Subject: Variable geometry turbocharger for truck diesel repairs

Hello,

We supply service and repair parts for truck diesels of 8 to 11 litres. We need a complete variable geometry turbocharger: an exhaust turbine whose gas entry can be narrowed while it runs, driving a centrifugal air compressor. We expect to sell 20,000 a year.

It should reach a pressure ratio of 3 at full load. For low engine speeds and engine braking, the turbine's entry must close to a tenth of its open width or less. Exhaust reaches 700 °C, and 450 kPa when braking. Our valve supplies control air at 0 to 300 kPa in normal work, 450 kPa at most. If that air is lost, the entry must open by itself.

The unit hangs on the exhaust manifold, so please keep it under 25 kg, and within 360 mm along the shaft, 320 mm across and 330 mm high, fittings and plug included. It has to fit:
- manifold: four plain 11 mm holes for M10, 86 mm along the shaft by 70 mm, reachable from below
- exhaust outlet: 100 mm V-band flange; boost outlet: 72 mm V-band flange
- intake: 100 mm hose
- oil: M14 x 1.5 inlet at 210 to 400 kPa; 19 mm drain with two M8 at 50.8 mm
- coolant: two M18 x 1.5 ports, 3 to 14 L/min
- control air: 7/16-20 UNF
- a passive shaft speed sensor with our three-pin plug

Workshops must be able to take off both gas housings with ordinary spanners, and we want to see whether anyone has opened the turbine side. The outside gets road salt, and the moving parts there must stay free.

We aim at 650 euros ex works. Our maker is a general foundry and machine shop. It has no lost-wax foundry and no nickel alloys, and it cannot balance high-speed rotors.

Regards,
Service parts purchasing

**Design reasoning**

## What the engine asks

- **Boost.** A 92 mm compressor wheel at 100,000 rpm has a tip speed of 482 m/s. With a work factor of 0.69 and an efficiency of 0.75, the pressure ratio is (1 + 0.69 × 0.75 × 482² / (1005 × 293))^3.5 = 3.3.
- **Braking.** 450 kPa inside the 140 mm spigot pushes the turbine joint apart with 6.9 kN.
- **Heat.** A stainless ring of 63 mm radius grows 63 × 18.5e-6 × 680 = 0.8 mm, in a housing that may still be cold.

## Layout

| Question | Chosen | Rejected, and why |
|---|---|---|
| Narrowing the entry | Vaned ring that slides along the shaft | Twelve pivoting vanes: 12 spindles, 12 levers and a drive ring. Braking gas puts about 166 N (23 × 16 mm × 0.45 MPa) on each hot spindle. Too many fitted pieces for the price |
| Moving the ring | Outside air cylinder, cross shaft, two push rods | Ring-shaped cylinder behind the nozzle: its rubber would sit beside 700 °C gas |
| Rotor bearings | Floating bronze sleeves | Ball bearings: 11 mm × 100,000 rpm = 1.1 million, beyond ordinary ones, and special ones cost too much |
| Housing joints | V-band clamps, one nut each | Eight M8 screws would hold 6.9 kN easily, but leave eight threads to seize in hot iron |

The cylinder stands beside the bearing housing and leans 7 degrees. It reaches 124 mm from the shaft, inside the 142 mm already taken by the manifold flange, so it adds no width.

## A nozzle that slides at 700 °C

The ring carries 12 fixed vanes, which pass through slots in a shroud plate into a pocket. The passage is 16 mm wide open and 1 mm shut, over 15 mm of travel. When open, the vane tips still reach 0.5 mm past the plate's back, so they never leave their slots.

Braking gas on one face only would push with π(64² − 41²) × 0.45 = 3.4 kN. Ten 4 mm holes through the ring let the pressure equalise. What remains acts on the two push rods: 2 × 111 mm² × 0.45 MPa = 100 N, toward open.

The ring has 1.0 mm of radial room for its 0.8 mm of growth. Its two screws sit in radial slots, so the ring can grow while the rods stay in line.

## From control air to nozzle travel

The yoke is 49 mm long and the crank 26 mm, so 15 mm at the nozzle takes 7.9 mm at the piston. The 60 mm piston has 2,827 mm². The 24 N/mm spring pushes with 192 N open and 382 N shut.

- Start: 192 / 2,827 = 68 kPa.
- Shut, without gas load: 135 kPa.
- Shut against braking gas: (382 + 100 × 1.93) / 2,827 = 203 kPa.
- The same, with another 100 N of friction at the ring: (382 + 200 × 1.93) / 2,827 = 272 kPa.

A 52 mm piston would need 362 kPa for the last case, 62 above your normal supply. With air lost, the spring opens the ring with about 200 N at first and 100 N at the end, before friction.

## Rotor, oil and water

The turbine wheel is cast in nickel alloy 713C and welded to the shaft. Stainless 420, which the maker could forge and mill, serves to about 450 °C, 250 short of the exhaust, so the wheel is bought from a lost-wax foundry. The compressor wheel is clamped by a left-hand nut, which acceleration tightens. The journals are 11 mm, with 0.06 mm of clearance inside the sleeves and 0.08 mm outside. I allow 500 N of thrust on 240 mm² of pads, or 2.1 MPa.

Oil enters below, feeds a gallery beside the shaft and falls to the 19 mm drain. Split rings separate it from the gas. A water jacket reaches a little over half way round the hot bearing; at 14 L/min the narrowest point, the 11 mm adapter, sees 2.5 m/s. Two flats on the shaft give the sensor 3,300 pulses a second at full speed.

## Pieces and how they are made

At 20,000 a year, dies and forging tools pay for themselves. Aluminium serves where the gas is cool, because iron is 2.7 times as dense.

| Pieces | Material | Process, and what it asks |
|---|---|---|
| Turbine housing | silicon-molybdenum ductile iron | sand cast round a volute core, milled; 6 mm walls, draft |
| Bearing housing | cast iron | sand cast with oil and water cores, turned, milled, drilled; straight drillings |
| Compressor housing | aluminium A356 | gravity die with a sand core, milled; 4.5 mm walls |
| Actuator body, base | aluminium A356 | gravity die, milled; draft |
| Seal plate, piston | aluminium A380 | die cast, turned; even walls |
| Anode | zinc | die cast |
| Compressor wheel | aluminium 2618-T61 | forged, turned, milled; root fillets a cutter can leave |
| Shaft, thrust collar, slinger | 42CrMo4 | turned, hardened, ground |
| Push rods, cross shaft | stainless 420 | turned, hardened, ground |
| Nozzle ring | stainless 316 | sand cast, turned, vanes milled; room between vanes |
| Shroud plate; data plate | stainless 316; aluminium 5052 | stamped |
| Heat shield, inlet ring; oil baffle | stainless 304; steel DC01 | blanked, drawn, pierced; generous bends |
| Yoke, crank | steel C45 | drop forged, machined; 6° draft |
| End link | steel C45 | turned and milled from bar, drilled |
| Journal bearings, yoke blocks | phosphor bronze | turned, then drilled or milled |
| Thrust bearing | sintered bronze | pressed, ground, drilled, milled |
| Bushes | cast iron | turned, ground |
| Actuator rod | stainless 303 | turned |
| Spring | spring steel | coiled, closed ends |
| Tamper clip | stainless 316 | metal injection moulded |

Bought: turbine wheel, V-band clamps, nuts, screws, pins, split rings, circlips, O-rings, link bush, sensors, plugs and adapters.

## Order of assembly

1. Press the bushes into the bearing housing; add journal bearings, inner nozzle seal and heat shield.
2. Screw the push rods to the nozzle ring and slide them in from the turbine side.
3. Put in the yoke with its blocks, fit the shoulder screws, then pass the cross shaft and crank through and screw the yoke to it.
4. Have an outside shop balance the welded rotor together with its collar, slinger, compressor wheel and nut, and mark their places. Insert the welded rotor; add collar, thrust bearing, slinger, baffle, seal plate, compressor wheel and nut at those marks, holding the hexagon on the turbine's nose.
5. Clamp on the turbine housing with its shroud plate and press on the tamper clip; clamp on the compressor housing.
6. Fit the built-up actuator, then sensors and fittings; cycle and leak test.

## Check against the brief

| Target | Verdict |
|---|---|
| Pressure ratio 3 | 3.3 estimated; to be tested, as is the air flow for 8 to 11 litres |
| Entry closed to a tenth | met by width, 1/16; slot leakage to be tested |
| 700 °C exhaust | missed at the push rods, whose 420 serves to about 450 °C. By temperature, met by the turbine wheel and its housing: 713C serves to about 900 °C, 200 above the exhaust, and silicon-molybdenum iron to about 800 °C, 100 above it, where plain ductile iron would fall short of its full life. The spinning wheel's creep has to be worked out, and life on an engine is to be tested |
| 450 kPa when braking | housings to be tested |
| Shut within 300 kPa of air | not yet shown: 203 kPa before friction, 272 kPa with an assumed 100 N at the ring. 300 kPa covers about 140 N, so the friction must be measured hot. The cylinder is to be pressure tested at 450 kPa |
| Opens without air | not yet shown: 100 N of friction would leave the spring only 3 N at the end. If the hot test finds that much, the spring must be stronger, and the piston larger too if shutting then takes over 300 kPa |
| 25 kg | met, about 22 kg |
| 360 × 320 × 330 mm | met, 319 × 287 × 294 mm |
| Listed connections | met at every port and flange. The oil, air and lower water ports carry face-seal adapters; their match with your lines, and the sensor's with your three-pin plug, is to be tested. So are the bearings at 210 kPa of oil and the cooling at 3 L/min |
| Ordinary spanners, visible opening | spanners met: 10 mm clamp nuts, the turbine side's once its clip is prised off. Opening: pressed-on clip, with a hole for a sealing wire, on the turbine side; whether it can be prised off unseen is to be tested |
| Road salt | plated crank and link, stainless cross shaft, zinc anode; to be tested |
| 650 euros | not costed; every piece and bought part has to be priced before release. The one-piece vaned ring, plain bearings and die castings serve it; the bought nickel alloy wheel works against it |

Weak spots that stay open:

- At 482 m/s a weak compressor wheel could burst. Compressed air leaves at about 180 °C, where 7075 would lose over half its strength in long running. The wheel is in 2618, which keeps far more of it, but the stress and fatigue at its bore must be worked out, and a spin test must prove it before release.
- The rotor's balance rests on an outside shop, and the rotor must not run without it.
- The push rods are in 420 too, and their ends at the ring run above its 450 °C. Even with 450 kPa of control air they carry only (1,272 − 382) / 1.93 / 2 = 231 N each, or 2 MPa. But the steel will soften and scale there, so the rods must change to a heat-resistant steel, and its wear and sticking in the bushes are to be tested.
- The aluminium castings may hold small voids, so any that leak under pressure must be sealed or scrapped.

design.py (build123d, millimetres) builds the pieces and their assembly, and ends with product, the parts list, where each made piece names the folder of its shop programs. Its other words: bodies: what moves as one, the first standing still; joins: how the copies of a body hold; joints: a tree, each at 0 in the pose drawn; stops: copies that meet at the end of a range; loops: pins that close a linkage; springs: their two ends; order: each copy with the way it comes from, and how far; show: about six seconds of the product at work; stands: false if it is held, hung or bolted down; mounted: what a wall, door or bench holds; part_of: the larger machine; in_place: wound, tied or threaded where it sits; yearly: how many are made in a year; spec: the ratings, loads, sizes and flows of such a product. Part 1 of 3:

FILE: design.py
"""Variable geometry turbocharger: an air cylinder slides a vaned nozzle ring along the shaft's axis."""
from collections import namedtuple
from functools import cache
from math import asin, cos, degrees, hypot, radians, sin, sqrt, tan

from build123d import *


# The shaft lies along X, and x = 0 is the turbine clamp's joint. Profiles are (x, radius), with a third number for an arc.
AXIS_HEIGHT = 100
DRAFT, DIE_DRAFT, FORGE_DRAFT = 1.2, 1.5, 6

# V-band joints
V_TIP, V_DEPTH, V_SLOPE = 3, 6, tan(radians(20))
V_ROOT = V_TIP + V_DEPTH * V_SLOPE
HOT_R, COLD_R, COLD_X = 83, 76, 78
BAND_W, BAND_T, BOLT_OFFSET = 18, 1.2, 10
T_HEAD_Z, TRUNNION_Z, CLAMP_NUT_Z, BOLT_TIP_Z = -16, 9, 29, 49

# Nozzle, drawn open
NOZZLE_X, NOZZLE_BACK, NOZZLE_WEB, NOZZLE_IN, NOZZLE_OUT = -31, -3, 8, 41, 63
GAP, TRAVEL, RING_PLAY, HOT_PLAY = 16, 15, 0.5, 1  # at 700 C ring and shroud plate grow 0.8, in a housing that may still be cold
VANES, VANE_PHASE, VANE_H, VANE_SPAN, VANE_NOSE, VANE_TAIL = 12, 14.5, 18, 20, (56.5, 1.5), (47, 0.8)
SHROUD_X, SHROUD_T, SLOT_PLAY = NOZZLE_X - GAP, 1.5, 0.4
POCKET_X, POCKET_IN, POCKET_OUT = NOZZLE_X - VANE_H - TRAVEL, 44, 60
NOZZLE_BORE, NOSE_R, SPIGOT_R = NOZZLE_OUT + HOT_PLAY, NOZZLE_IN - RING_PLAY, 70
RING_W, RING_GROOVE, OUTER_RING_X, INNER_RING_X = 1.5, 1.6, -8, -23
OUTER_RING_T, OUTER_RING_GAP = 2, 4.5  # hot, the outer seal sinks into its groove and its ends stay apart
ROD_RING_T, ROD_GROOVE_D = 0.5, 10.7  # a slender ring springs over its rod and takes no set
ROD_Y, ROD_D, ROD_PLAY, ROD_RING_X = 52, 12, 0.12, 26  # pressing a bush in takes 0.04 of the play
HOT_GROWTH, NOZZLE_SHOULDER, YOKE_SHOULDER = 0.5, (5, 4), (6, 10)  # hot, the ring grows past the rods, and its slots slide on the shoulders of its screws

# Rotor
TURBINE_R, EXDUCER_R, TURBINE_X, EXDUCER_X, WELD_X = 38, 33.5, -33, -71, -29
TURBINE_BEND_X, TURBINE_BEND, TURBINE_PLAY = -58, 17, 0.6
TURBINE_BLADES, TURBINE_WRAP, TURBINE_BLADE_T, TURBINE_FILLET = 10, 32, (3, 0.8), 2  # thickness at the axis and at the tip
TURBINE_NOSE_X, TURBINE_NOSE_AF = -80, 17  # a spanner holds the rotor here while its nut is tightened
WHEEL_R, EYE_R, WHEEL_X, EYE_X, WHEEL_NOSE_X, WHEEL_PLAY = 46, 32, 96, 134, 136, 0.5
WHEEL_BLADES, SPLITTER_X, WHEEL_BLADE_T, WHEEL_FILLET = 6, 122, (2.4, 0.9), 3
WHEEL_TWIST, TWIST_X, WHEEL_SWEEP, SWEEP_R = 36, 110, 4.5, 34  # the tips meet the air at 60 degrees, and lean back 30 at the exit
DIFFUSER_X, DIFFUSER_W, BLADE_PHASE = 102.5, 5, 10
JOURNAL_D, QUILL_D, BORE_D, BEARING_L, BEARING_X = 11, 8, 18, 12, (-10, 59.5)
SHOULDER_X, THRUST_X, THRUST_T, THRUST_D, END_FLOAT = 72, 76, 5, 54, 0.1
COLLAR_R, PAD_IN, PADS, RAMP_ANGLE, RAMP_DEPTH, OIL_GROOVE = 11.5, 6.5, 6, 40, 0.02, (1.5, 0.6)  # taper-land pads: 500 N on a film of 0.01
BAFFLE_T, BAFFLE_H, DRAIN_W = 0.6, 4, 14
HOT_RING_X, COLD_RING_X, SLINGER_D, SHAFT_END = -24.5, 91, BORE_D - 0.6, 148
SHAFT_RING_T, SHAFT_GROOVE_D = 0.8, 15.8  # slender rings spring over the boss and the slinger and take no set
NOSE_X, SHIELD_X, SHIELD_END, SHIELD_T = -28, -32.2, -24.5, 0.8
SNOUT_X, SNOUT_R, SHIELD_CLIP_D = -32, 12, 22.9  # DIN 471 groove

# Turbine housing
VOLUTE_BACK, VOLUTE_FRONT, VOLUTE_PARTING, IRON_WALL, VOLUTE_LEAN = -85, -12, -28, 6, 3
LEG_OUT, LEG_IN, LEG_TOP = -124, -68, -30
SPIRAL = [(60, 13), (0, 40), (116, 77), (104, 90), (98, 90), (90, 85)]  # radius and angle of each arc; radius 0: a straight
FOOT_Z, FOOT_T, FOOT_X, FOOT_Y, FOOT_EDGE, SEAT_DEPTH = -91, 20, -48, -96, 11, 4
FOOT_PITCH, FOOT_THREAD, SEAT_R = (86, 70), 15, 28.5  # M10 studs at the pitch of the engine's own manifold; the seats take flange nuts DIN 6923
EXIT_X, EXIT_R, EXIT_BORE, EXIT_NECK_X, THROAT_X = -104, 50, 39, -93, -43  # V-band flange of 100
HEAT_PAD_R, HEAT_PAD_Y, HEAT_PAD_ANGLES = 113, 14, (-15, 61)
FOOT_RELIEF_R = 94.3  # room for the clamp and its groove's cutter

# Bearing housing
BOX_X, SIDE_Y, TOP_Z, BOTTOM_Z, PAD_Z, EAR_Z = (12, 68), 67, 40, -80, 44, 54
CHAMBER_X, CHAMBER_R, CHAMBER_TOP, BOSS_R, MOUTH_X, MOUTH_R = 36, 62, 12, 29, 70, 63
JACKET_X, JACKET_R, JACKET_ANGLES, WATER_D = (-18, 30), (22, 34), (-52, 155), 14
SENSOR_AT, SENSOR_SCREW_AT, TOP_PLUG_AT, WATER_OUT_AT = (43, 0, PAD_Z), (43, 18.5, PAD_Z), (46, -21, PAD_Z), (36, 43, 52)
OIL_IN_AT, WATER_IN_AT, DRAIN_AT, DRAIN_PITCH = (24, -17, BOTTOM_Z), (24, 28, BOTTOM_Z), (50, 0, BOTTOM_Z), 50.8  # two-bolt M8 drain flange at 2 inches
GALLERY_R, THRUST_SCREWS = 17, [(15.5, -15.5), (-15.5, 15.5)]
OIL_WAY_D, OIL_PORT_DEPTH = 10, 32  # the wide, stepped way lets a deburring tool reach its crossing with the gallery
THROWER_X, THROWER_R, CHUTE_Z = (-21, -14), 16, (-27, -52)  # cored room round the oil thrower, and the fall of its drain
FEED_D, FEED_W, FEED_OFFSET = 17, 3, 6.4  # crescents feed the bearings from the pressure gallery, and stay clear of the drain
BUSH_D, BUSH_L, BUSH_FIT, BUSH_FLANGE = 16, 36, 0.06, (19, 2)
RECESS_D, CROSS_Y = 22, SIDE_Y - 10  # the cross shaft's bushes lie deep: behind the crank's hub, and behind a cup plug DIN 443
FIT, PLAY = 0.04, 0.05
PORT_SEAT, STUD_L = 2.8, {11.11: 11, 12: 11, 14: 11, 18: 14}  # studs of ISO 6149 and SAE J1926

# Compressor housing
SCROLL_X, ALU_WALL, DRUM_X, INLET_X, INLET_R, INLET_ROOT_R, INLET_BORE = 110, 4.5, 87.5, 215, 50, 53, 47
SCROLL = [(50, 67, 12, 12.5), (0, 67, 13, 13), (-60, 69, 16, 17), (-120, 72, 19.5, 21), (-180, 74.5, 21.5, 23.5), (-240, 76.5, 22, 26), (-290, 78, 22, 27)]  # angle, radius, half width, half height
PIPE = [(55, 62, 20, 22, 27), (82, 54, 19, 23, 28), (104, 45, 18, 25.5, 28), (122, 38, 10, 28, 28)]  # y, z, fall, half width, half height
OUTLET_Y, OUTLET_Z, OUTLET_R, OUTLET_NECK = 144, 35, 36, 29  # V-band flange of 72
BAFFLE_X, SHROUD_END_X, INLET_RING_L, INLET_RING_T = 147, 141, 6.5, 1
PORT_X, PORT_R, PLUG_ANGLE, PROBE_ANGLE = 166, 62, 225, -10  # both ports open into the inlet
PLATE_AT, PLATE_TILT, PLATE_SIZE, PLATE_T, PLATE_PINS = (139, 59, 63), -20, (54, 18), 0.5, [(-23, 5.5), (23, -5.5)]
PLATE_PIN_D = 2.7
RIM_R, RIM_T, RIM_NIP, COLD_BORE = 66, 3, 0.15, 63.5  # the flanges stay apart, so the clamp nips the seal plate's rim
BLEED_X, BLEED_W, BLEED_R, STRUTS, STRUT_T = 127.5, 3, 39.5, 3, 5  # near surge, air returns through this slot to the inlet
DIFFUSER_LIP = [(111.5, 63), (119, 54)]  # carries the diffuser on into the scroll

# Linkage
PIVOT_X, YOKE_L, CRANK_L, CRANK_ANGLE = 53, 49, 26, 9
LEAN = degrees(asin(TRAVEL / 2 / YOKE_L))
CRANK_Y, CRANK_T, CRANK_BOSS_Y, PIN_D, PIN_END_Y = -76, 8.5, -79.5, 14, -104
LINK_Y, LINK_W, LINK_D, SLEEVE_D, SLEEVE_TOP = -89, 18, 26, 13, 41
CRANK_OUTLINE = [(-26, 14), (4, 15), (12.5, 6), (12.5, -7), (7.5, -12.5), (2, -15), (-3, -20), (-11, -18.5), (-14.5, -13), (-26, -9)]
CRANK_BOSS_R = (13.5, 15)
TRUNNION_D, YOKE_IN, YOKE_OUT, YOKE_HUB_R, YOKE_HUB_W, YOKE_T = 8, 34, 43, 10, 24, 11
YOKE_GRIP, YOKE_BOSS_R, YOKE_STOCK = 6.5, 6.5, 1  # the boss gives the yoke's screw a length to stretch, so that it stays tight
BLOCK_D, BLOCK_T, BLOCK_Y, BLOCK_HOLE_D, BLOCK_FLOAT = 14, 8, (45, 58), 7.3, 0.2
CRANK_HUB_R, HUB_PIN_D, HUB_PIN_Y, CROSS_FLOAT = 10, 4, -62.5, 0.2
CROSS_CLIP_D, LINK_CLIP_D = 11.5, 13.4  # DIN 471 grooves
ANODE_D, ANODE_T = 25, 5

# Actuator, along its own Z from the end link's eye
TILT, PISTON_D, PISTON_Z, PISTON_H, WRIST_Z, AIR_ROD_D = 7, 60, 156, 11, 150, 9
SKIRT_Z, SKIRT_T = 141, 2.8
CUP_Z, BASE_Z, SPLIT_Z, LOBE_TOP, CAP_Z, CAP_T = 104, 115, 131, 151, 173, 4
CYLINDER_R, LOBE_R, LOBE_CIRCLE, CUP_R = 34, 8, 37.5, 25
BRACKET_Y, BRACKET_W, BRACKET_Z, MOUNT_Z, MOUNT_X, DOWEL_Z = (13, -SIDE_Y - LINK_Y), 43, 73, 82, 13, 91
ELBOW_Y, ELBOW_Z, ELBOW_R, ELBOW_END = 18, 186, 11, 31
SPRING_Z, SPRING_D, SPRING_WIRE, SPRING_FREE = 108, 38, 4.5, 62  # the piston starts at 0.7 bar and ends its stroke at 1.4, or at 2.0 against braking pressure

JOURNAL_X, JOURNAL_Z = -CRANK_L * cos(radians(CRANK_ANGLE)), CRANK_L * sin(radians(CRANK_ANGLE))
PIVOT = Pos(PIVOT_X, 0, -YOKE_L)
ACTUATOR = PIVOT * Pos(JOURNAL_X, LINK_Y, JOURNAL_Z) * Rot(0, TILT, 0)
STROKE = CRANK_L * (sin(radians(CRANK_ANGLE - TILT)) - sin(radians(CRANK_ANGLE - TILT - 2 * LEAN)))
ROD_R, ROD_END_X, YOKE_SLOT = (ROD_D - ROD_PLAY) / 2, PIVOT_X + (TRAVEL - BLOCK_T - BLOCK_FLOAT) / 2, BLOCK_T + BLOCK_FLOAT
BLOCK_RISE = YOKE_L * (1 - cos(radians(LEAN)))
X, Y, Z = Vector(1, 0, 0), Vector(0, 1, 0), Vector(0, 0, 1)
BASE = (Align.CENTER, Align.CENTER, Align.MIN)

# A hole from a point on a face; "thread" is (diameter, pitch, length); "end" is cone, flat, reamed or bored; "taper" is the half angle of a seat.
Drilling = namedtuple("Drilling", "at way d depth thread end taper", defaults=(None, "cone", 0))


def polar(r, angle):
    return r * cos(radians(angle)), r * sin(radians(angle))


def outline(points):
    with BuildLine() as line:
        for a, b in zip(points, points[1:] + points[:1]):
            RadiusArc(a[:2], b[:2], b[2]) if len(b) > 2 else Line(a[:2], b[:2])
    return Face(Wire(line.edges()))


def revolved(profile, plane=Plane.XY):
    """A profile turned about the plane's X direction."""
    with BuildPart() as body:
        revolve(plane * outline(profile), Axis(plane.origin, plane.x_dir))
    return body.part


def ring(x0, x1, inside, outside, plane=Plane.XY):
    return revolved([(x0, inside), (x1, inside), (x1, outside), (x0, outside)], plane)


def sleeve(profile, bore):
    return revolved([(profile[0][0], bore / 2), *profile, (profile[-1][0], bore / 2)])


def along(at, way):
    """A plane whose X direction runs that way."""
    return Plane(at, x_dir=way, z_dir=Plane(at, z_dir=way).x_dir)


def drafted(face, plane, ahead, behind, angle):
    """A face drawn out both ways from a parting plane."""
    with BuildPart() as body:
        for length, way in ((ahead, 1), (behind, -1)):
            if length:
                extrude(plane * face, length, dir=plane.z_dir * way, taper=angle)
    return body.part


def drilled(holes):
    cuts = []
    for h in holes:
        r, tip = h.d / 2, h.d / 2 / tan(radians(59)) * (h.end in ("cone", "reamed"))
        mouth = [(h.thread[2], r), (h.thread[2], h.thread[0] / 2), (0, h.thread[0] / 2)] if h.thread else [(0, r)]
        cuts.append(revolved(list(dict.fromkeys([(0, 0), (h.depth + tip, 0), (h.depth, r - h.depth * tan(radians(h.taper))), *mouth])), along(h.at, h.way)))
    return cuts


def seat(at, way, mouth, d, taper=15):
    """A cone that leads an O-ring from its mouth down to the diameter d."""
    return Drilling(at, way, mouth, (mouth - d + 0.02) / 2 / tan(radians(taper)), end="flat", taper=taper)


def port(at, way, d, pitch=1.5, beyond=2.5, depth=0):
    """A threaded port with the sealing cone of ISO 6149-1, or of SAE J1926-1 for the inch size."""
    length = STUD_L[d] + beyond
    return [Drilling(at, way, round(d - pitch, 1), depth or length + 2 * pitch, (d, pitch, length)), seat(at, way, d + 1.8, d) if pitch == 1.5 else seat(at, way, 12.45, d, 12)]


def groove(x, width, rim, root):
    return [(x, rim), (x, root), (x + width, root), (x + width, rim)]


def lead_in(x, r, way, size=0.6, angle=30):
    """The mouth of a bore, with a cone that closes a seal ring."""
    return [(x, r + size), (x + way * size / tan(radians(angle)), r)]


def v_flange(x, r, way):
    """Half of a V-band joint, from the rim at its face to its neck."""
    return [(x, r), (x + way * V_TIP, r), (x + way * V_ROOT, r - V_DEPTH)]


def blade(stations, radii, angle, thickness):
    """A twisted blade; angle(x, r) is where its middle lies, and thickness(x, r) is taken square to it."""
    sections = []
    for x in stations:
        half = lambda r: degrees(asin(thickness(x, r) / 2 * hypot(1, r * radians(angle(x + 0.5, r) - angle(x - 0.5, r)), r * radians(angle(x, r + 0.5) - angle(x, r - 0.5))) / r))
        a, b = ([Vector(x, *polar(r, angle(x, r) + side * half(r))) for r in radii] for side in (1, -1))
        sections.append(Wire([Edge.make_spline(a, parameters=radii), Edge.make_line(a[-1], b[-1]), Edge.make_spline(b, parameters=radii), Edge.make_line(b[0], a[0])]))
    return Solid.make_loft(sections)


def bladed(hub, blades, root, contour, copies=1):
    """A hub and its blades, blended at their roots, repeated round the axis, and trimmed to the turned contour."""
    with BuildPart() as wheel:
        add([hub, *blades])
        fillet([e for e in wheel.edges(Select.NEW) if contour.is_inside(e @ 0.5)], root)
        for copy in around(wheel.part, copies)[1:]:
            add(copy)
        add(contour, mode=Mode.INTERSECT)
    return wheel.part


# ---------------------------------------------------------------- turbine housing

CONTOUR_R = TURBINE_BEND - TURBINE_PLAY
LIP_R = EXDUCER_R + TURBINE_BEND - sqrt(CONTOUR_R**2 - (SHROUD_X - TURBINE_BEND_X) ** 2)
SEAT_X, CLIP_X, CLIP_R, CONE_X = SHROUD_X - SHROUD_T, SHROUD_X + 0.1, NOZZLE_BORE + 1.5, EXDUCER_X - 3
TURBINE_BORE = [(0, SPIGOT_R), (NOZZLE_BACK - 0.5, SPIGOT_R), *lead_in(NOZZLE_BACK - 0.5, NOZZLE_BORE, -1, 1.2), *groove(CLIP_X, RING_GROOVE, NOZZLE_BORE, CLIP_R)[::-1],
                (SEAT_X, NOZZLE_BORE), (SEAT_X, POCKET_OUT), (POCKET_X, POCKET_OUT), (POCKET_X, POCKET_IN), (SEAT_X, POCKET_IN),
                (SEAT_X, NOZZLE_IN), (SHROUD_X, NOZZLE_IN), (SHROUD_X, LIP_R), (TURBINE_BEND_X, EXDUCER_R + TURBINE_PLAY, CONTOUR_R),
                (CONE_X, EXDUCER_R + TURBINE_PLAY), (EXIT_X, EXIT_BORE)]
FOOT_BOLTS = [(FOOT_X + i * FOOT_PITCH[0] / 2, FOOT_Y + j * FOOT_PITCH[1] / 2, FOOT_Z) for j in (-1, 1) for i in (-1, 1)]
FOOT_HOLES = [Drilling(at, Z, 11, FOOT_T - SEAT_DEPTH + 1) for at in FOOT_BOLTS[:2]]
FOOT_HOLES += [Drilling(at, Z, 8.5, FOOT_T + 8, (10, 1.5, FOOT_THREAD)) for at in FOOT_BOLTS[2:]]  # the inner pair is tapped for studs
VOLUTE_PLANE = Plane.YZ.offset(VOLUTE_PARTING)


def spiral(inset, bottom):
    """The volute's outline: up the inlet leg, round the wheel, and back to the tongue."""
    with BuildSketch() as shape:
        with BuildLine():
            edge = Line((LEG_OUT + inset, LEG_TOP - 10), (LEG_OUT + inset, LEG_TOP))
            start = edge @ 0
            for radius, run in SPIRAL:
                edge = JernArc(edge @ 1, edge % 1, radius - inset, -run) if radius else Line(edge @ 1, edge @ 1 + (edge % 1) * run)
            Line(edge @ 1, start)
        make_face()
        add(outline([(LEG_OUT + inset, bottom), (LEG_IN - inset, bottom), (LEG_IN - inset, 20), (LEG_OUT + inset, LEG_TOP)]))
        fillet([v for v in shape.vertices() if abs(v.X - LEG_IN + inset) < 0.01 and v.Y > bottom + 1], 3 + inset)
    return shape.face()


def volute(inset, bottom):
    with BuildPart() as drum:
        add(drafted(spiral(inset, bottom), VOLUTE_PLANE, VOLUTE_FRONT - VOLUTE_PARTING - inset, VOLUTE_PARTING - EXIT_X, DRAFT))
        split(bisect_by=Plane((VOLUTE_BACK + inset, 0, 0), z_dir=X.rotate(Axis.Y, VOLUTE_LEAN)))  # the volute narrows toward the top
        for end, radius in ((0, 17), (-1, 11)):
            fillet([e for e in drum.faces().sort_by(Axis.X)[end].edges() if max(v.Z for v in e.vertices()) > bottom + 5], radius - inset)
    return drum.part


@cache
def gas_passage():
    with BuildPart() as gas:
        add(volute(IRON_WALL, FOOT_Z - 25))
        add(ring(EXIT_X, 0, 0, SPIGOT_R), mode=Mode.SUBTRACT)
        add(ring(THROAT_X, NOZZLE_X, 0, SPIGOT_R + 3))
    return gas.part

@cache
def turbine_casting():
    length, width = (p + 2 * FOOT_EDGE for p in FOOT_PITCH)
    with BuildPart() as foot:
        with BuildSketch(Plane.XY.offset(FOOT_Z)), Locations((FOOT_X, FOOT_Y)):
            RectangleRounded(length, width + 2, FOOT_EDGE + 1)
        extrude(amount=FOOT_T + 2)
        add(drafted(Pos(FOOT_Y, FOOT_Z) * Face.make_rect(width + 1, 2 * FOOT_T + 1), VOLUTE_PLANE, length / 2, length, DRAFT), mode=Mode.INTERSECT)
        with BuildPart():  # blend between leg and flange
            for rise, flare in ((-2.5, 4), (1.2, 1), (5, -0.4)):
                with BuildSketch(Plane.XY.offset(FOOT_Z + FOOT_T + rise)):
                    back, out = VOLUTE_BACK - 3.4 - flare, LEG_OUT - flare
                    add(outline([(back, out + 1.3), (VOLUTE_PARTING, out), (VOLUTE_FRONT + flare, out + 0.35), (VOLUTE_FRONT + flare, LEG_IN - 10), (VOLUTE_PARTING, LEG_IN - 9), (back, LEG_IN - 11)]))
                    for x, radius in ((back, 17), (VOLUTE_FRONT + flare, 11)):
                        fillet(vertices().sort_by_distance((x, out, 0))[0], radius + flare)
            loft()
        with Locations([(x + side * 11, y - 11, z + FOOT_T - SEAT_DEPTH) for (x, y, z), side in zip(FOOT_BOLTS, (-1, 1))]):
            Cylinder(SEAT_R, 2 * SEAT_DEPTH, align=BASE, mode=Mode.SUBTRACT)  # seats for the nuts
        add(revolved([(VOLUTE_FRONT, 0), (VOLUTE_FRONT, FOOT_RELIEF_R), (10, FOOT_RELIEF_R + 0.5), (10, 0)]), mode=Mode.SUBTRACT)
    with BuildPart() as bead:
        add(drafted(spiral(-2.9, FOOT_Z), VOLUTE_PLANE, 3.5, 3.5, 15))
        with Locations((VOLUTE_PARTING, LEG_OUT, FOOT_Z)):
            Box(20, 2 * (LEG_IN - LEG_OUT) + 50, 2 * (FOOT_T + 18), mode=Mode.SUBTRACT)
    with BuildSketch() as pad:
        with Locations((HEAT_PAD_Y, 0)):
            add(outline([(0, 0), polar(HEAT_PAD_R, HEAT_PAD_ANGLES[0]), (*polar(HEAT_PAD_R, HEAT_PAD_ANGLES[1]), -HEAT_PAD_R)]))
        fillet(pad.vertices().sort_by(Axis.X)[1:], 10)
    with BuildPart() as body:
        add(volute(0, FOOT_Z + FOOT_T / 2))
        add([foot.part, bead.part, drafted(pad.face(), VOLUTE_PLANE, VOLUTE_FRONT - VOLUTE_PARTING, 2, 8)])
        add(drafted(Pos(LEG_IN + 5, FOOT_Z + FOOT_T + 8) * Face.make_rect(29, 30), VOLUTE_PLANE, 4, 42, DRAFT))  # web under the tongue
        add(revolved([(0, 0), *v_flange(0, HOT_R, -1), (VOLUTE_FRONT, HOT_R - V_DEPTH), (VOLUTE_FRONT, HOT_R + 2.6), (VOLUTE_PARTING, HOT_R + 3), (VOLUTE_PARTING, 0)]))
        add(revolved([(EXIT_X, 0), *v_flange(EXIT_X, EXIT_R, 1), (EXIT_NECK_X, EXIT_R - V_DEPTH), (EXIT_NECK_X, EXIT_R + 2), (VOLUTE_BACK + 6, EXIT_R + 3), (VOLUTE_BACK + 6, 0)]))
    return body.part

def make_turbine_housing():
    with BuildPart() as housing:
        add(turbine_casting())
        add(gas_passage(), mode=Mode.SUBTRACT)
        add([revolved([(0, 0), *TURBINE_BORE, (EXIT_X, 0)]), *drilled(FOOT_HOLES)], mode=Mode.SUBTRACT)
    return housing.part


# ---------------------------------------------------------------- bearing housing

SHIELD_SEAT_R, SHIELD_CLIP_X = NOSE_R - 0.1 - SHIELD_T, NOSE_X - SHIELD_T - 1.3
HOT_END = [(SNOUT_X, SNOUT_R), *groove(SHIELD_CLIP_X, 1.3, SNOUT_R, SHIELD_CLIP_D / 2), (NOSE_X, SNOUT_R), (NOSE_X, SHIELD_SEAT_R - 0.5), (NOSE_X + 0.5, SHIELD_SEAT_R + FIT), (SHIELD_END, SHIELD_SEAT_R + FIT), (SHIELD_END, NOSE_R),
           *groove(INNER_RING_X, RING_GROOVE, NOSE_R, NOSE_R - 2), (NOZZLE_BACK, NOSE_R), (NOZZLE_BACK, SPIGOT_R - PLAY), (0, SPIGOT_R - PLAY),
           *v_flange(0, HOT_R, 1), (BOX_X[0], HOT_R - V_DEPTH)]
COLD_END = [(BOX_X[1] - 4, COLD_R - V_DEPTH), *v_flange(COLD_X, COLD_R, -1)[::-1]]
MOUTH_RELIEF = [(MOUTH_X - 2, BOSS_R), (MOUTH_X - 2, MOUTH_R - 2)]  # run-out for the boring tool
CLIP_GROOVES = [BEARING_X[0] - 1.4, BEARING_X[0] + BEARING_L + 0.3, BEARING_X[1] - 1.4]
FEED_X, COLLAR_ROOM = [x + (BEARING_L - FEED_W) / 2 for x in BEARING_X], (SHOULDER_X - 0.5, COLLAR_R + 0.5)
CLIP_GROOVE, MOUTH_LEAD = (1.1, BORE_D / 2, BORE_D / 2 + 0.5), lead_in(COLD_X, MOUTH_R, -1, 0.75, 20)[::-1]
MOUNTS = [(ACTUATOR * Pos(x, BRACKET_Y[1], z)).position for x, z in ((-MOUNT_X, MOUNT_Z), (MOUNT_X, MOUNT_Z), (0, DOWEL_Z))]
TOP_HOLES = [*port(WATER_OUT_AT, -Z, 18), *port(TOP_PLUG_AT, -Z, 12), Drilling(TOP_PLUG_AT, -Z, 8, PAD_Z + 1), Drilling(SENSOR_AT, -Z, 10, PAD_Z - 4),
             Drilling(SENSOR_AT, -Z, 13, 12, end="flat"), seat(SENSOR_AT, -Z, 14.2, 13), Drilling(SENSOR_SCREW_AT, -Z, 5, 15, (6, 1, 12))]
BOTTOM_HOLES = [*port(WATER_IN_AT, Z, 18), *port(OIL_IN_AT, Z, 14, depth=OIL_PORT_DEPTH), Drilling(OIL_IN_AT, Z, OIL_WAY_D, 1 - BOTTOM_Z), Drilling(DRAIN_AT, Z, 19, 24), Drilling(DRAIN_AT, Z, 10, -4 - BOTTOM_Z),
                *(Drilling(Vector(DRAIN_AT) + Y * side * DRAIN_PITCH / 2, Z, 6.8, 15, (8, 1.25, 12)) for side in (-1, 1))]
SIDE_HOLES = [*(Drilling(at, Y, 6.8, 19, (8, 1.25, 16)) for at in MOUNTS[:2]), Drilling(MOUNTS[2], Y, 6, 7),
              Drilling((PIVOT_X, -SIDE_Y, -YOKE_L), Y, BUSH_D, 2 * SIDE_Y + 1, end="reamed")]
END_HOLES = [Drilling((THRUST_X, -GALLERY_R, 0), -X, 7, THRUST_X - BEARING_X[0] - BEARING_L / 2 + 1), *(Drilling((THRUST_X, y, z), -X, 3.3, 11, (4, 0.7, 9)) for y, z in THRUST_SCREWS)]
ROD_HOLES = [Drilling((NOZZLE_BACK, y, 0), X, BUSH_D, CHAMBER_X - NOZZLE_BACK + 2, end="reamed") for y in (-ROD_Y, ROD_Y)]
BUSH_SEATS = [Drilling(*h[:2], *BUSH_FLANGE, end="flat") for h in ROD_HOLES]
RECESSES = [Drilling((PIVOT_X, side * SIDE_Y, -YOKE_L), Y * -side, RECESS_D, SIDE_Y - CROSS_Y + BUSH_FLANGE[1], end="bored") for side in (-1, 1)]
TOP_PADS = [(SENSOR_AT, 11.5), (SENSOR_SCREW_AT, 8), (TOP_PLUG_AT, 11), ((28, -17, PAD_Z), 11), (WATER_OUT_AT, 14)]


@cache
def oil_chamber():
    with BuildPart() as room:
        add(ring(CHAMBER_X, MOUTH_X, BOSS_R, CHAMBER_R))
        with Locations((CHAMBER_X, 0, CHAMBER_TOP)):
            Box(2 * CHAMBER_R, 2 * CHAMBER_R, CHAMBER_R, align=BASE, mode=Mode.SUBTRACT)
        with Locations((*TOP_PLUG_AT[:2], -6)):
            Cylinder(8, CHAMBER_R, align=BASE, mode=Mode.SUBTRACT)  # wall round the top plug's oil way
        add(ring(*THROWER_X, 0, THROWER_R))
        with BuildSketch(Plane.XZ):  # the chute falls from the thrower to the chamber, and opens into the bore between the bearings
            Polygon((THROWER_X[0], -12), (THROWER_X[0], CHUTE_Z[0]), (CHAMBER_X + 2, CHUTE_Z[1]), (CHAMBER_X + 2, -BOSS_R - 1), (26, -4), (8, -4), (8, -15), (THROWER_X[1], -15), (THROWER_X[1], -12), align=None)
        extrude(amount=DRAIN_W / 2, both=True)
    return room.part


@cache
def water_jacket():
    start, end = JACKET_ANGLES
    with BuildPart() as water:
        with BuildSketch(Plane.XY.rotated((start, 0, 0))), Locations((sum(JACKET_X) / 2, sum(JACKET_R) / 2)):
            RectangleRounded(JACKET_X[1] - JACKET_X[0], JACKET_R[1] - JACKET_R[0], 4)
        revolve(axis=Axis.X, revolution_arc=end - start)
        with Locations((*WATER_IN_AT[:2], BOTTOM_Z - 20)):
            Cylinder(WATER_D / 2, 12 - BOTTOM_Z, align=BASE)
        knee, mouth = Vector(*WATER_OUT_AT[:2], 28.5), Vector(22, 3, 28)  # the water leaves at the crown, and takes the steam with it
        with Locations(knee):
            Cylinder(WATER_D / 2, 40, align=BASE)
            Sphere(WATER_D / 2 + 0.5)
        add(ring(0, (mouth - knee).length, 0, WATER_D / 2 - 1, along(knee, mouth - knee)))
    return water.part


def block(x0, x1, y0, y1, radius, z0, z1):
    """A cast block with round corners, drafted from z0 toward z1."""
    with BuildPart() as body:
        for z, lean in ((z0, 0), (z1, abs(z1 - z0) * tan(radians(DRAFT)))):
            with BuildSketch(Plane.XY.offset(z)), Locations(((x0 + x1) / 2, (y0 + y1) / 2)):
                RectangleRounded(x1 - x0 - 2 * lean, y1 - y0 - 2 * lean, radius)
        loft(ruled=True)
    return body.part


@cache
def bearing_casting():
    wide = SIDE_Y + 3.5
    with BuildPart() as body:
        add([block(BOX_X[0] - 4, BOX_X[1], -wide, wide, 3, 0, z) for z in (TOP_Z, BOTTOM_Z)])
        with BuildSketch(Plane.YZ):
            Polygon((-wide, TOP_Z), (-wide, -62), (-44, BOTTOM_Z), (44, BOTTOM_Z), (wide, -62), (wide, TOP_Z), align=None)
        extrude(amount=COLD_X, mode=Mode.INTERSECT)
        add([block(17, 61, *span, 4, TOP_Z, EAR_Z) for span in ((1 - wide, -42), (58, wide - 1))])  # actuator pads; the near one is wide enough for its screws
        add([block(20.5, 42.5, -SIDE_Y + 0.2, -36, 6, -58, BOTTOM_Z - 6), block(8, 19, 37, 49, 4, TOP_Z, 47)])
        for (x, y, z), r in TOP_PADS:
            with Locations((x, y, TOP_Z)):
                Cone(r + (z - TOP_Z) * 0.1, r, z - TOP_Z, align=BASE)
        add(revolved([(SNOUT_X, 0), *HOT_END, (BOX_X[0], 71), (BOX_X[0] + 2, 66), (BOX_X[0] + 5, 0)]))
        add(revolved([(BOX_X[1] - 7, 0), *COLD_END, (COLD_X, 0)]))
    return body.part


def make_bearing_housing():
    with BuildPart() as housing:
        add(bearing_casting())
        add([oil_chamber(), water_jacket()], mode=Mode.SUBTRACT)
        add(revolved([*MOUTH_RELIEF, (MOUTH_X, MOUTH_RELIEF[1][1]), (MOUTH_X, MOUTH_R), *MOUTH_LEAD, (COLD_X, 0), (THRUST_X, 0), (THRUST_X, BOSS_R)]), mode=Mode.SUBTRACT)
        with BuildSketch(Plane.YZ.offset(COLLAR_ROOM[0])):  # room for the thrust collar, and its drain
            Circle(COLLAR_ROOM[1])
            Rectangle(DRAIN_W, BOSS_R + 2, align=(Align.CENTER, Align.MAX))
        extrude(amount=THRUST_X - COLLAR_ROOM[0], mode=Mode.SUBTRACT)
        with Locations([((sum(BOX_X) - 1) / 2 + 1, side * (SIDE_Y + 10), 0) for side in (-1, 1)]):
            Box(BOX_X[1] - BOX_X[0] + 1, 20, -2 * BOTTOM_Z, mode=Mode.SUBTRACT)  # both sides are milled flat
        add(ring(V_ROOT, BOX_X[0], HOT_R - V_DEPTH, 2 * HOT_R), mode=Mode.SUBTRACT)
        add([sleeve([*lead_in(SNOUT_X, BORE_D / 2, 1), (THRUST_X, BORE_D / 2)], 0), *(ring(x, x + CLIP_GROOVE[0], 0, CLIP_GROOVE[2]) for x in CLIP_GROOVES)], mode=Mode.SUBTRACT)
        with BuildSketch(*(Plane.YZ.offset(x) for x in FEED_X)), Locations((-FEED_OFFSET / 2, 0)):
            SlotCenterToCenter(FEED_OFFSET, FEED_D)
        extrude(amount=FEED_W, mode=Mode.SUBTRACT)
        for cut in drilled(TOP_HOLES + BOTTOM_HOLES + SIDE_HOLES + END_HOLES + ROD_HOLES + BUSH_SEATS + RECESSES):
            add(cut, mode=Mode.SUBTRACT)
    return housing.part


# ---------------------------------------------------------------- compressor housing

WHEEL_BEND, SHROUD_WALL_X = WHEEL_R - EYE_R, DIFFUSER_X + DIFFUSER_W
WHEEL_BEND_X, INLET_CLIP_X = SHROUD_WALL_X - WHEEL_PLAY + WHEEL_BEND, BAFFLE_X + INLET_RING_L
COMPRESSOR_BORE = [(COLD_X, RIM_R + 0.2), (COLD_X + RIM_T, RIM_R + 0.2), (COLD_X + RIM_T, COLD_BORE + tan(radians(30))), (COLD_X + RIM_T + 1, COLD_BORE), (SHROUD_WALL_X, COLD_BORE),
                   (SHROUD_WALL_X, WHEEL_R), (WHEEL_BEND_X, EYE_R + WHEEL_PLAY, WHEEL_PLAY - WHEEL_BEND), (SHROUD_END_X, EYE_R + WHEEL_PLAY), (SHROUD_END_X, 37),
                   (119, 38.5), (119, 45.5, 3.6), (BAFFLE_X, 46), (BAFFLE_X, INLET_BORE), *groove(INLET_CLIP_X, RING_GROOVE, INLET_BORE, INLET_BORE + 1), (INLET_X, INLET_BORE)]
PLATE_PLANE = Plane(PLATE_AT, x_dir=(0, *polar(1, PLATE_TILT)), z_dir=X)
PLATE_HOLES = [Drilling(PLATE_PLANE.from_local_coords(p), -X, 2.2, 5.5) for p in PLATE_PINS]
INLET_PORTS = [port(Vector(PORT_X, *polar(PORT_R, a)), -Vector(0, *polar(1, a)), 14, beyond=8) for a in (PLUG_ANGLE, PROBE_ANGLE)]


def scroll_sections(inset):
    """Oval sections round the scroll, then along the outlet pipe."""
    rows = []
    for a, b in zip(SCROLL, SCROLL[1:]):
        for k in (0, 0.5):
            angle, radius, wide, high = (u + (v - u) * k for u, v in zip(a, b))
            rows.append((*polar(radius, angle), 90 - angle, wide, high))
    rows += [(*polar(SCROLL[-1][1], SCROLL[-1][0]), 90 - SCROLL[-1][0], *SCROLL[-1][2:]), *PIPE, (OUTLET_Y - 7, OUTLET_Z, 0, OUTLET_NECK, OUTLET_NECK)]
    circle = Wire.make_circle(1).rotate(Axis.Z, 200)
    return [Plane((SCROLL_X, y, z), x_dir=X, z_dir=(0, *polar(1, -slope))) * circle.transform_geometry(Matrix([[a - inset, 0, 0, 0], [0, b - inset, 0, 0], [0, 0, 1, 0]])) for y, z, slope, a, b in rows]


OUTLET = along((SCROLL_X, OUTLET_Y, OUTLET_Z), Y)


@cache
def air_passage():
    with BuildPart() as air:
        add(Solid.make_loft(scroll_sections(ALU_WALL)[2:]))
        add(sleeve([(SHROUD_WALL_X, DIFFUSER_LIP[0][1]), *DIFFUSER_LIP], 0), mode=Mode.SUBTRACT)
        add([ring(-7, 25, 0, OUTLET_NECK - ALU_WALL, OUTLET), ring(DIFFUSER_X, SHROUD_WALL_X, 0, 68)])
    return air.part


@cache
def compressor_casting():
    sections = scroll_sections(0)
    with BuildPart() as body:
        add(revolved([(COLD_X, 0), *v_flange(COLD_X, COLD_R, 1), (DRUM_X, COLD_R - V_DEPTH), (DRUM_X, COLD_R + 1.5), (SCROLL_X, COLD_R + 2.2), (120, 64), (131, INLET_ROOT_R, -12),
                      (INLET_X - 7, INLET_R + 0.3), (INLET_X, INLET_R - 1.5), (INLET_X, 0)]))
        add(Solid.make_loft(sections[:7]))
        add(Solid.make_loft(sections[6:]))
        add(revolved([(0, 0), *v_flange(0, OUTLET_R, -1), (-8, OUTLET_R - V_DEPTH), (-8, 0)], OUTLET))
        for angle in (PLUG_ANGLE, PROBE_ANGLE):  # port bosses
            side = Plane((SCROLL_X + 6, 0, 0), x_dir=(0, *polar(1, angle)), z_dir=X)
            foot = [(PORT_R + 10, 21, SCROLL_X + 24)] * (angle == PLUG_ANGLE)
            for reach, width, end in [(PORT_R + 0.5, 26, PORT_X + 12), (PORT_R - 5, 18, PORT_X + 17), *foot]:
                with BuildSketch(side), Locations((reach / 2, 0)):
                    RectangleRounded(reach + 2 * (end - SCROLL_X - 6) * tan(radians(DIE_DRAFT)), width + 3, 4)
                extrude(amount=end - SCROLL_X - 6, taper=DIE_DRAFT)
        add(drafted(outline([(45, 23), (80, 31), (80, 45), (45, 45)]), Plane.YZ.offset(SCROLL_X), 14, 0, DIE_DRAFT))  # web under the outlet pipe
        with BuildSketch(PLATE_PLANE):
            RectangleRounded(PLATE_SIZE[0] + 8, PLATE_SIZE[1] + 8, 3)
            with Locations((-PLATE_SIZE[0] / 2 - 4, 0)):
                Circle(11)
        extrude(amount=-14, taper=-4)
        with Locations(Plane((126, -72, -26), z_dir=X)):
            Cone(9, 6, 7, align=BASE)  # spare pressure tapping
        with Locations((SCROLL_X, 116, 58)):
            Cylinder(6.5, 12, align=BASE)
    return body.part


def struts():
    """Ribs across the return passage; they carry the shroud ahead of the bleed slot."""
    with BuildPart() as ribs:
        with BuildSketch(Plane.YZ.offset(WHEEL_BEND_X - 7)), PolarLocations(EYE_R + 9.5, STRUTS, 90):
            Rectangle(13, STRUT_T + 1)
        extrude(amount=SHROUD_END_X - WHEEL_BEND_X + 7, taper=1)
    return ribs.part


def make_compressor_housing():
    with BuildPart() as housing:
        add(compressor_casting())
        add(air_passage(), mode=Mode.SUBTRACT)
        add(revolved([(COLD_X, 0), *COMPRESSOR_BORE, (INLET_X, 0)]), mode=Mode.SUBTRACT)
        add(struts())
        add([ring(BLEED_X, BLEED_X + BLEED_W, 0, BLEED_R), ring(COLD_X, COLD_X + RIM_NIP, 0, COLD_R + 1)], mode=Mode.SUBTRACT)
        for angle in (PLUG_ANGLE, PROBE_ANGLE):
            add(ring(PORT_R, PORT_R + 5, 0, 12.5, along((PORT_X, 0, 0), (0, *polar(1, angle)))), mode=Mode.SUBTRACT)
        for cut in drilled(PLATE_HOLES + INLET_PORTS[0] + INLET_PORTS[1]):
            add(cut, mode=Mode.SUBTRACT)
    return housing.part


SEAL_GROOVES = [(COLD_X - 5.3, MOUTH_R), (COLD_X + 8, COLD_BORE)]

SEAL_PLATE_RIM = [(MOUTH_X + 1, MOUTH_R - 0.6), (MOUTH_X + 1.5, MOUTH_R - PLAY), *groove(SEAL_GROOVES[0][0], 3.15, MOUTH_R - PLAY, MOUTH_R - 2), (COLD_X, MOUTH_R - PLAY), (COLD_X, RIM_R),
                  (COLD_X + RIM_T, RIM_R), (COLD_X + RIM_T, COLD_BORE - PLAY), *groove(SEAL_GROOVES[1][0], 3.15, COLD_BORE - PLAY, COLD_BORE - 2), (DIFFUSER_X - 0.5, COLD_BORE - PLAY), (DIFFUSER_X, COLD_BORE - 0.55)]
WHEEL_BACK = [(WHEEL_X, 10), (WHEEL_X + 4, 26, 40), (DIFFUSER_X - 1.5, WHEEL_R)]  # the hub swells behind the disc, where the bore is stressed most
SEAL_PLATE_FACE = [(DIFFUSER_X, WHEEL_R + 0.6), (WHEEL_BACK[2][0] - 0.7, WHEEL_R + 0.6), (WHEEL_BACK[1][0] - 0.7, WHEEL_BACK[1][1]), (WHEEL_X - 0.7, WHEEL_BACK[0][1], -WHEEL_BACK[1][2]), (WHEEL_X - 0.7, BORE_D / 2),
                   *lead_in(88, BORE_D / 2, 1)[::-1]]
SEAL_PLATE_BACK = [(88, 12.5), (91.5, 13), (93.5, 15, -2), (95.5, 26), (96.5, 45), (98, 49), (98, 55.5), (95, 58.5, -3), (MOUTH_X + 1, 59.3)]


def make_seal_plate():
    return revolved(SEAL_PLATE_RIM + SEAL_PLATE_FACE + SEAL_PLATE_BACK)


def drawn_wall(path, thickness):
    """A wall of even thickness inside the outer line of a drawn shell."""
    with BuildLine() as line:
        FilletPolyline(*path, radius=3 * thickness)
    with BuildPart() as shell:
        revolve(Face(Wire(line.edges()).offset_2d(thickness, side=Side.RIGHT)), Axis.X)
    return shell.part


INLET_RING = [(BAFFLE_X - 4, EYE_R + 3), (BAFFLE_X - 4, EYE_R + 7), (BAFFLE_X + 0.4, INLET_BORE - 0.15), (BAFFLE_X + INLET_RING_L, INLET_BORE - 0.15)]
SHIELD = [(NOSE_X - SHIELD_T, SNOUT_R + 0.2), (NOSE_X - SHIELD_T, SNOUT_R + 4), (SHIELD_X, SNOUT_R + 9), (SHIELD_X, NOSE_R - 0.1), (SHIELD_END, NOSE_R - 0.1)]
BAFFLE = [(0, SLINGER_D / 2 + 0.6), (0, COLLAR_R + 2.5), (BAFFLE_H, COLLAR_R + 5.5), (BAFFLE_H, THRUST_D / 2)]
BAFFLE_HOLES = [Drilling((0, -y, z), X, 4.5, 2 * BAFFLE_H) for y, z in THRUST_SCREWS]


def make_inlet_ring():
    return drawn_wall(INLET_RING, INLET_RING_T)


def make_heat_shield():
    return drawn_wall(SHIELD, SHIELD_T)


def make_oil_baffle():
    """Covers the slinger's disc, and sends the thrust bearing's oil down the drain, away from the compressor seal."""
    with BuildPart() as baffle:
        add(drawn_wall(BAFFLE, BAFFLE_T))
        add(drilled(BAFFLE_HOLES), mode=Mode.SUBTRACT)
    return baffle.part


def make_data_plate():
    with BuildPart() as plate:
        with BuildSketch():
            RectangleRounded(*PLATE_SIZE, 0.8)
            with Locations(PLATE_PINS):
                Circle(PLATE_PIN_D / 2, mode=Mode.SUBTRACT)
        extrude(amount=PLATE_T)
    return plate.part


# ---------------------------------------------------------------- rotor

WELD_R, FLAT_W, FLAT_Z, WAIST_R, QUILL_R = BORE_D / 2 - 0.2, 10, 4, 5, QUILL_D / 2 - 0.005
TURBINE_DISC_R, TURBINE_HUB_R, TURBINE_NOSE_R = 23, 13, TURBINE_NOSE_AF / 2 + 1

TURBINE_TIPS = [(TURBINE_X, TURBINE_R), (SHROUD_X + 0.5, TURBINE_R), (TURBINE_BEND_X, EXDUCER_R, TURBINE_BEND), (EXDUCER_X, EXDUCER_R)]
WHEEL_TIPS = [(SHROUD_WALL_X - WHEEL_PLAY, WHEEL_R), (WHEEL_BEND_X, EYE_R, -WHEEL_BEND), (EYE_X, EYE_R)]
WHEEL_HUB_R, WHEEL_HUB_BEND = 11, 37
WHEEL_CONTOUR = [*WHEEL_BACK, *WHEEL_TIPS, (EYE_X, WHEEL_HUB_R - 0.5), (WHEEL_NOSE_X, WHEEL_HUB_R - 0.5)]
TURBINE_BOSS = [(WELD_X, WELD_R), (TURBINE_X + 1.5, WELD_R), (TURBINE_X, WELD_R + 1.5, 1.5)]
WELD_SOCKET = Drilling((WELD_X, 0, 0), -X, 10, 2.5, end="flat")  # centres the shaft for welding
BOSS_X, WELD_SPIGOT = sum(THROWER_X) / 2 - 0.5, (WELD_X - 2, WELD_SOCKET.d / 2 - 0.01)  # the boss's edge throws the oil off
SHAFT = [WELD_SPIGOT, (WELD_X, WELD_SPIGOT[1]), (WELD_X, WELD_R), *groove(HOT_RING_X, RING_GROOVE, WELD_R, SHAFT_GROOVE_D / 2), (BOSS_X, WELD_R), (BOSS_X, WAIST_R), (BEARING_X[0] - 3, WAIST_R),
         (BEARING_X[0] - 2, JOURNAL_D / 2), (BEARING_X[0] + BEARING_L + 2, JOURNAL_D / 2), (BEARING_X[0] + BEARING_L + 3, WAIST_R), (BEARING_X[1] - 3, WAIST_R), (BEARING_X[1] - 2, JOURNAL_D / 2),
         (SHOULDER_X, JOURNAL_D / 2), (SHOULDER_X, QUILL_R), (SHAFT_END - 0.7, QUILL_R), (SHAFT_END, QUILL_R - 0.7)]
CLAMP_X = THRUST_X + THRUST_T + END_FLOAT / 2
COLLAR = [(SHOULDER_X, COLLAR_R), (THRUST_X - END_FLOAT / 2, COLLAR_R), (THRUST_X - END_FLOAT / 2, 5.5), (CLAMP_X, 5.5)]
SLINGER = [(CLAMP_X, COLLAR_R), (CLAMP_X + 3, COLLAR_R), (CLAMP_X + 3, SLINGER_D / 2), *groove(COLD_RING_X, RING_GROOVE, SLINGER_D / 2, SHAFT_GROOVE_D / 2), (WHEEL_X, SLINGER_D / 2)]
FLOAT_D, BEARING_BORE = BORE_D - 0.08, JOURNAL_D + 0.06


def turbine_curl(x, r):
    """The same angle at every radius, so that spin only pulls a blade and does not bend it: straight at the inlet, curled back at the exit."""
    return TURBINE_WRAP * (max(TURBINE_X - x, 0) / (TURBINE_X - EXDUCER_X)) ** 3.5


def wheel_twist(x, r):
    """Radial where the blade is tall, and leaning back only where it is low and stands on the disc."""
    return WHEEL_SWEEP * (max(r - SWEEP_R, 0) / (WHEEL_R - SWEEP_R)) ** 2 - WHEEL_TWIST * (max(x - TWIST_X, 0) / (EYE_X - TWIST_X)) ** 2


def tapered(thickness, tip, edge=None):
    """A blade thins from the axis to its tip, and to half over the 12 mm before its leading edge."""
    return lambda x, r: (thickness[0] + (thickness[1] - thickness[0]) * r / tip) * (1 - min(max(x - edge + 12, 0) / 12, 1) ** 2 / 2 if edge else 1)


def around(shape, count, first=0):
    return [Rot(first + 360 / count * k, 0, 0) * shape for k in range(count)]


@cache
def make_turbine_wheel():
    back, front = TURBINE_X + 6, EXDUCER_X - 5
    with BuildPart() as hub:
        with BuildSketch():
            Polygon((back, 0), (back, TURBINE_DISC_R), (TURBINE_X - 2.5, TURBINE_DISC_R), (TURBINE_X - 11, TURBINE_HUB_R), (front, TURBINE_HUB_R), (front, 0), align=None)
            for x, radius in ((TURBINE_X - 2.5, 2), (TURBINE_X - 11, 22)):
                fillet(vertices().filter_by_position(Axis.X, x - 0.1, x + 0.1), radius)
        revolve(axis=Axis.X)
    one = blade([back + (front - back) * k / 14 for k in range(15)], (8, 18, 29, TURBINE_R + 2), turbine_curl, tapered(TURBINE_BLADE_T, TURBINE_R))
    with BuildPart() as wheel:
        add(bladed(hub.part, around(one, TURBINE_BLADES, BLADE_PHASE), TURBINE_FILLET, sleeve(TURBINE_TIPS, 0)))
        add(sleeve(TURBINE_BOSS, 0))
        add(drilled([WELD_SOCKET]), mode=Mode.SUBTRACT)
        with BuildSketch(Plane.YZ.offset(EXDUCER_X)):
            Circle(TURBINE_NOSE_R)
            RegularPolygon(TURBINE_NOSE_AF / 2, 6, major_radius=False, mode=Mode.INTERSECT)
        extrude(amount=TURBINE_NOSE_X - EXDUCER_X)
    return wheel.part


@cache
def make_compressor_wheel():
    rim, nose = WHEEL_HUB_R + WHEEL_HUB_BEND, DIFFUSER_X + WHEEL_HUB_BEND
    hub = sleeve([(WHEEL_X - 1, rim), (DIFFUSER_X, rim), (nose, WHEEL_HUB_R, -WHEEL_HUB_BEND)], 0)
    full, splitter = (blade([end + (DIFFUSER_X - 1.5 - end) * k / 11 for k in range(12)], (8, 14, 20, 26, 31, 36, 41, 46, 51), wheel_twist, tapered(WHEEL_BLADE_T, WHEEL_R, edge))
                      for end, edge in ((nose + 1, EYE_X), (SPLITTER_X, SPLITTER_X)))
    half = around(full, WHEEL_BLADES, BLADE_PHASE)[2:5] + around(splitter, WHEEL_BLADES, BLADE_PHASE + 180 / WHEEL_BLADES)[1:4]
    return bladed(hub, half, WHEEL_FILLET, sleeve(WHEEL_CONTOUR, QUILL_D), copies=2)


def make_shaft():
    with BuildPart() as shaft:
        add(sleeve(SHAFT, 0))
        with Locations([(SENSOR_AT[0], 0, side * (FLAT_Z + 2)) for side in (-1, 1)]):
            Box(FLAT_W, 20, 4, mode=Mode.SUBTRACT)  # the speed sensor counts these flats; two keep the balance
    return shaft.part


def make_thrust_collar():
    return sleeve(COLLAR, QUILL_D)


def make_slinger():
    return sleeve(SLINGER, QUILL_D)


BEARING_HOLES = [Drilling((BEARING_L / 2, *polar(FLOAT_D / 2, a)), -Vector(0, *polar(1, a)), 2, 4.5) for a in range(0, 360, 60)]
BEARING = [(0, FLOAT_D / 2), (BEARING_L - 0.4, FLOAT_D / 2), (BEARING_L, FLOAT_D / 2 - 0.4)]


def make_journal_bearing():
    with BuildPart() as bearing:
        add(sleeve(BEARING, BEARING_BORE))
        add(drilled(BEARING_HOLES), mode=Mode.SUBTRACT)
    return bearing.part


PAD_ANGLES, PAD_OUT = [30 + 360 / PADS * k for k in range(PADS)], COLLAR_R + 0.5
OIL_PLUG = Drilling((THRUST_T / 2, -THRUST_D / 2, 0), Y, 2.48, 5.5, end="reamed")
THRUST_FEED = [Drilling((0, -GALLERY_R, 0), X, 3, THRUST_T / 2), Drilling(OIL_PLUG.at, Y, 2, THRUST_D / 2 - PAD_IN + 0.5), OIL_PLUG]  # the 2 mm hole meters 3.5 litres a minute to the bore


def thrust_section():
    with BuildSketch() as section:
        Circle(THRUST_D / 2)
        Circle(PAD_IN, mode=Mode.SUBTRACT)
        with Locations(THRUST_SCREWS):
            Circle(2.25, mode=Mode.SUBTRACT)
        with Locations((0, -PAD_OUT - 2.5)):
            RectangleRounded(DRAIN_W, THRUST_D / 2, 2, align=(Align.CENTER, Align.MAX), mode=Mode.SUBTRACT)  # lets the oil out
    return section.face()


def pad_relief(x, side):
    """A pad's oil groove, and the ramp that rises from it the way the rotor turns."""
    face = Plane.YZ.offset(x)
    with BuildPart() as relief:
        with BuildSketch(face), Locations((PAD_OUT / 2 + 2, 0)):
            SlotCenterToCenter(PAD_OUT - 4, OIL_GROOVE[0])
        extrude(amount=OIL_GROOVE[1], both=True)
        ramp = extrude(face * outline([(0, 0), (PAD_OUT, 0), (*polar(PAD_OUT, -RAMP_ANGLE), PAD_OUT)]), OIL_GROOVE[1] / 2, dir=X * side, mode=Mode.PRIVATE)
        slope = RAMP_DEPTH / ((PAD_IN + COLLAR_R) / 2 * sin(radians(RAMP_ANGLE)))
        add(ramp.rotate(Axis((x, 0, 0), (0, *polar(1, -RAMP_ANGLE))), -side * degrees(slope)))
    return relief.part


def make_thrust_bearing():
    with BuildPart() as plate:
        extrude(Plane.YZ * thrust_section(), THRUST_T)
        for x, side in ((0, -1), (THRUST_T, 1)):
            add(around(pad_relief(x, side), PADS, PAD_ANGLES[0]), mode=Mode.SUBTRACT)
        for cut in drilled(THRUST_FEED):
            add(cut, mode=Mode.SUBTRACT)
    return plate.part


# ---------------------------------------------------------------- nozzle and linkage

STEP_X, STEP_R, WEB_X = NOZZLE_X + 3, NOZZLE_OUT - 2.5, NOZZLE_X + NOZZLE_WEB
CHANNEL = [(NOZZLE_BACK + 2, NOZZLE_IN + 3), (WEB_X + 3.2, NOZZLE_IN + 3.7), (WEB_X + 1.2, NOZZLE_IN + 5.7, -2), (WEB_X + 1.2, NOZZLE_OUT - 6.2), (WEB_X + 3.2, NOZZLE_OUT - 4.2, -2), (NOZZLE_BACK + 2, NOZZLE_OUT - 3.5)]
NOZZLE_RIM = [(NOZZLE_X, STEP_R), (STEP_X, STEP_R), (STEP_X, NOZZLE_OUT), *groove(OUTER_RING_X, RING_GROOVE, NOZZLE_OUT, NOZZLE_OUT - OUTER_RING_T), (NOZZLE_BACK, NOZZLE_OUT)]
NOZZLE_INSIDE = [*lead_in(NOZZLE_BACK, NOZZLE_IN, -1, 0.9), (NOZZLE_X, NOZZLE_IN)]
SCREW_Y = [side * (ROD_Y - HOT_GROWTH / 2) for side in (-1, 1)]
NOZZLE_SLOT = (2 * HOT_GROWTH, NOZZLE_SHOULDER[0] + 2 * PLAY)  # between centres, and across
NOZZLE_HOLES = [Drilling((NOZZLE_X, y, 0), X, NOZZLE_SHOULDER[0], NOZZLE_WEB + 2) for y in SCREW_Y]
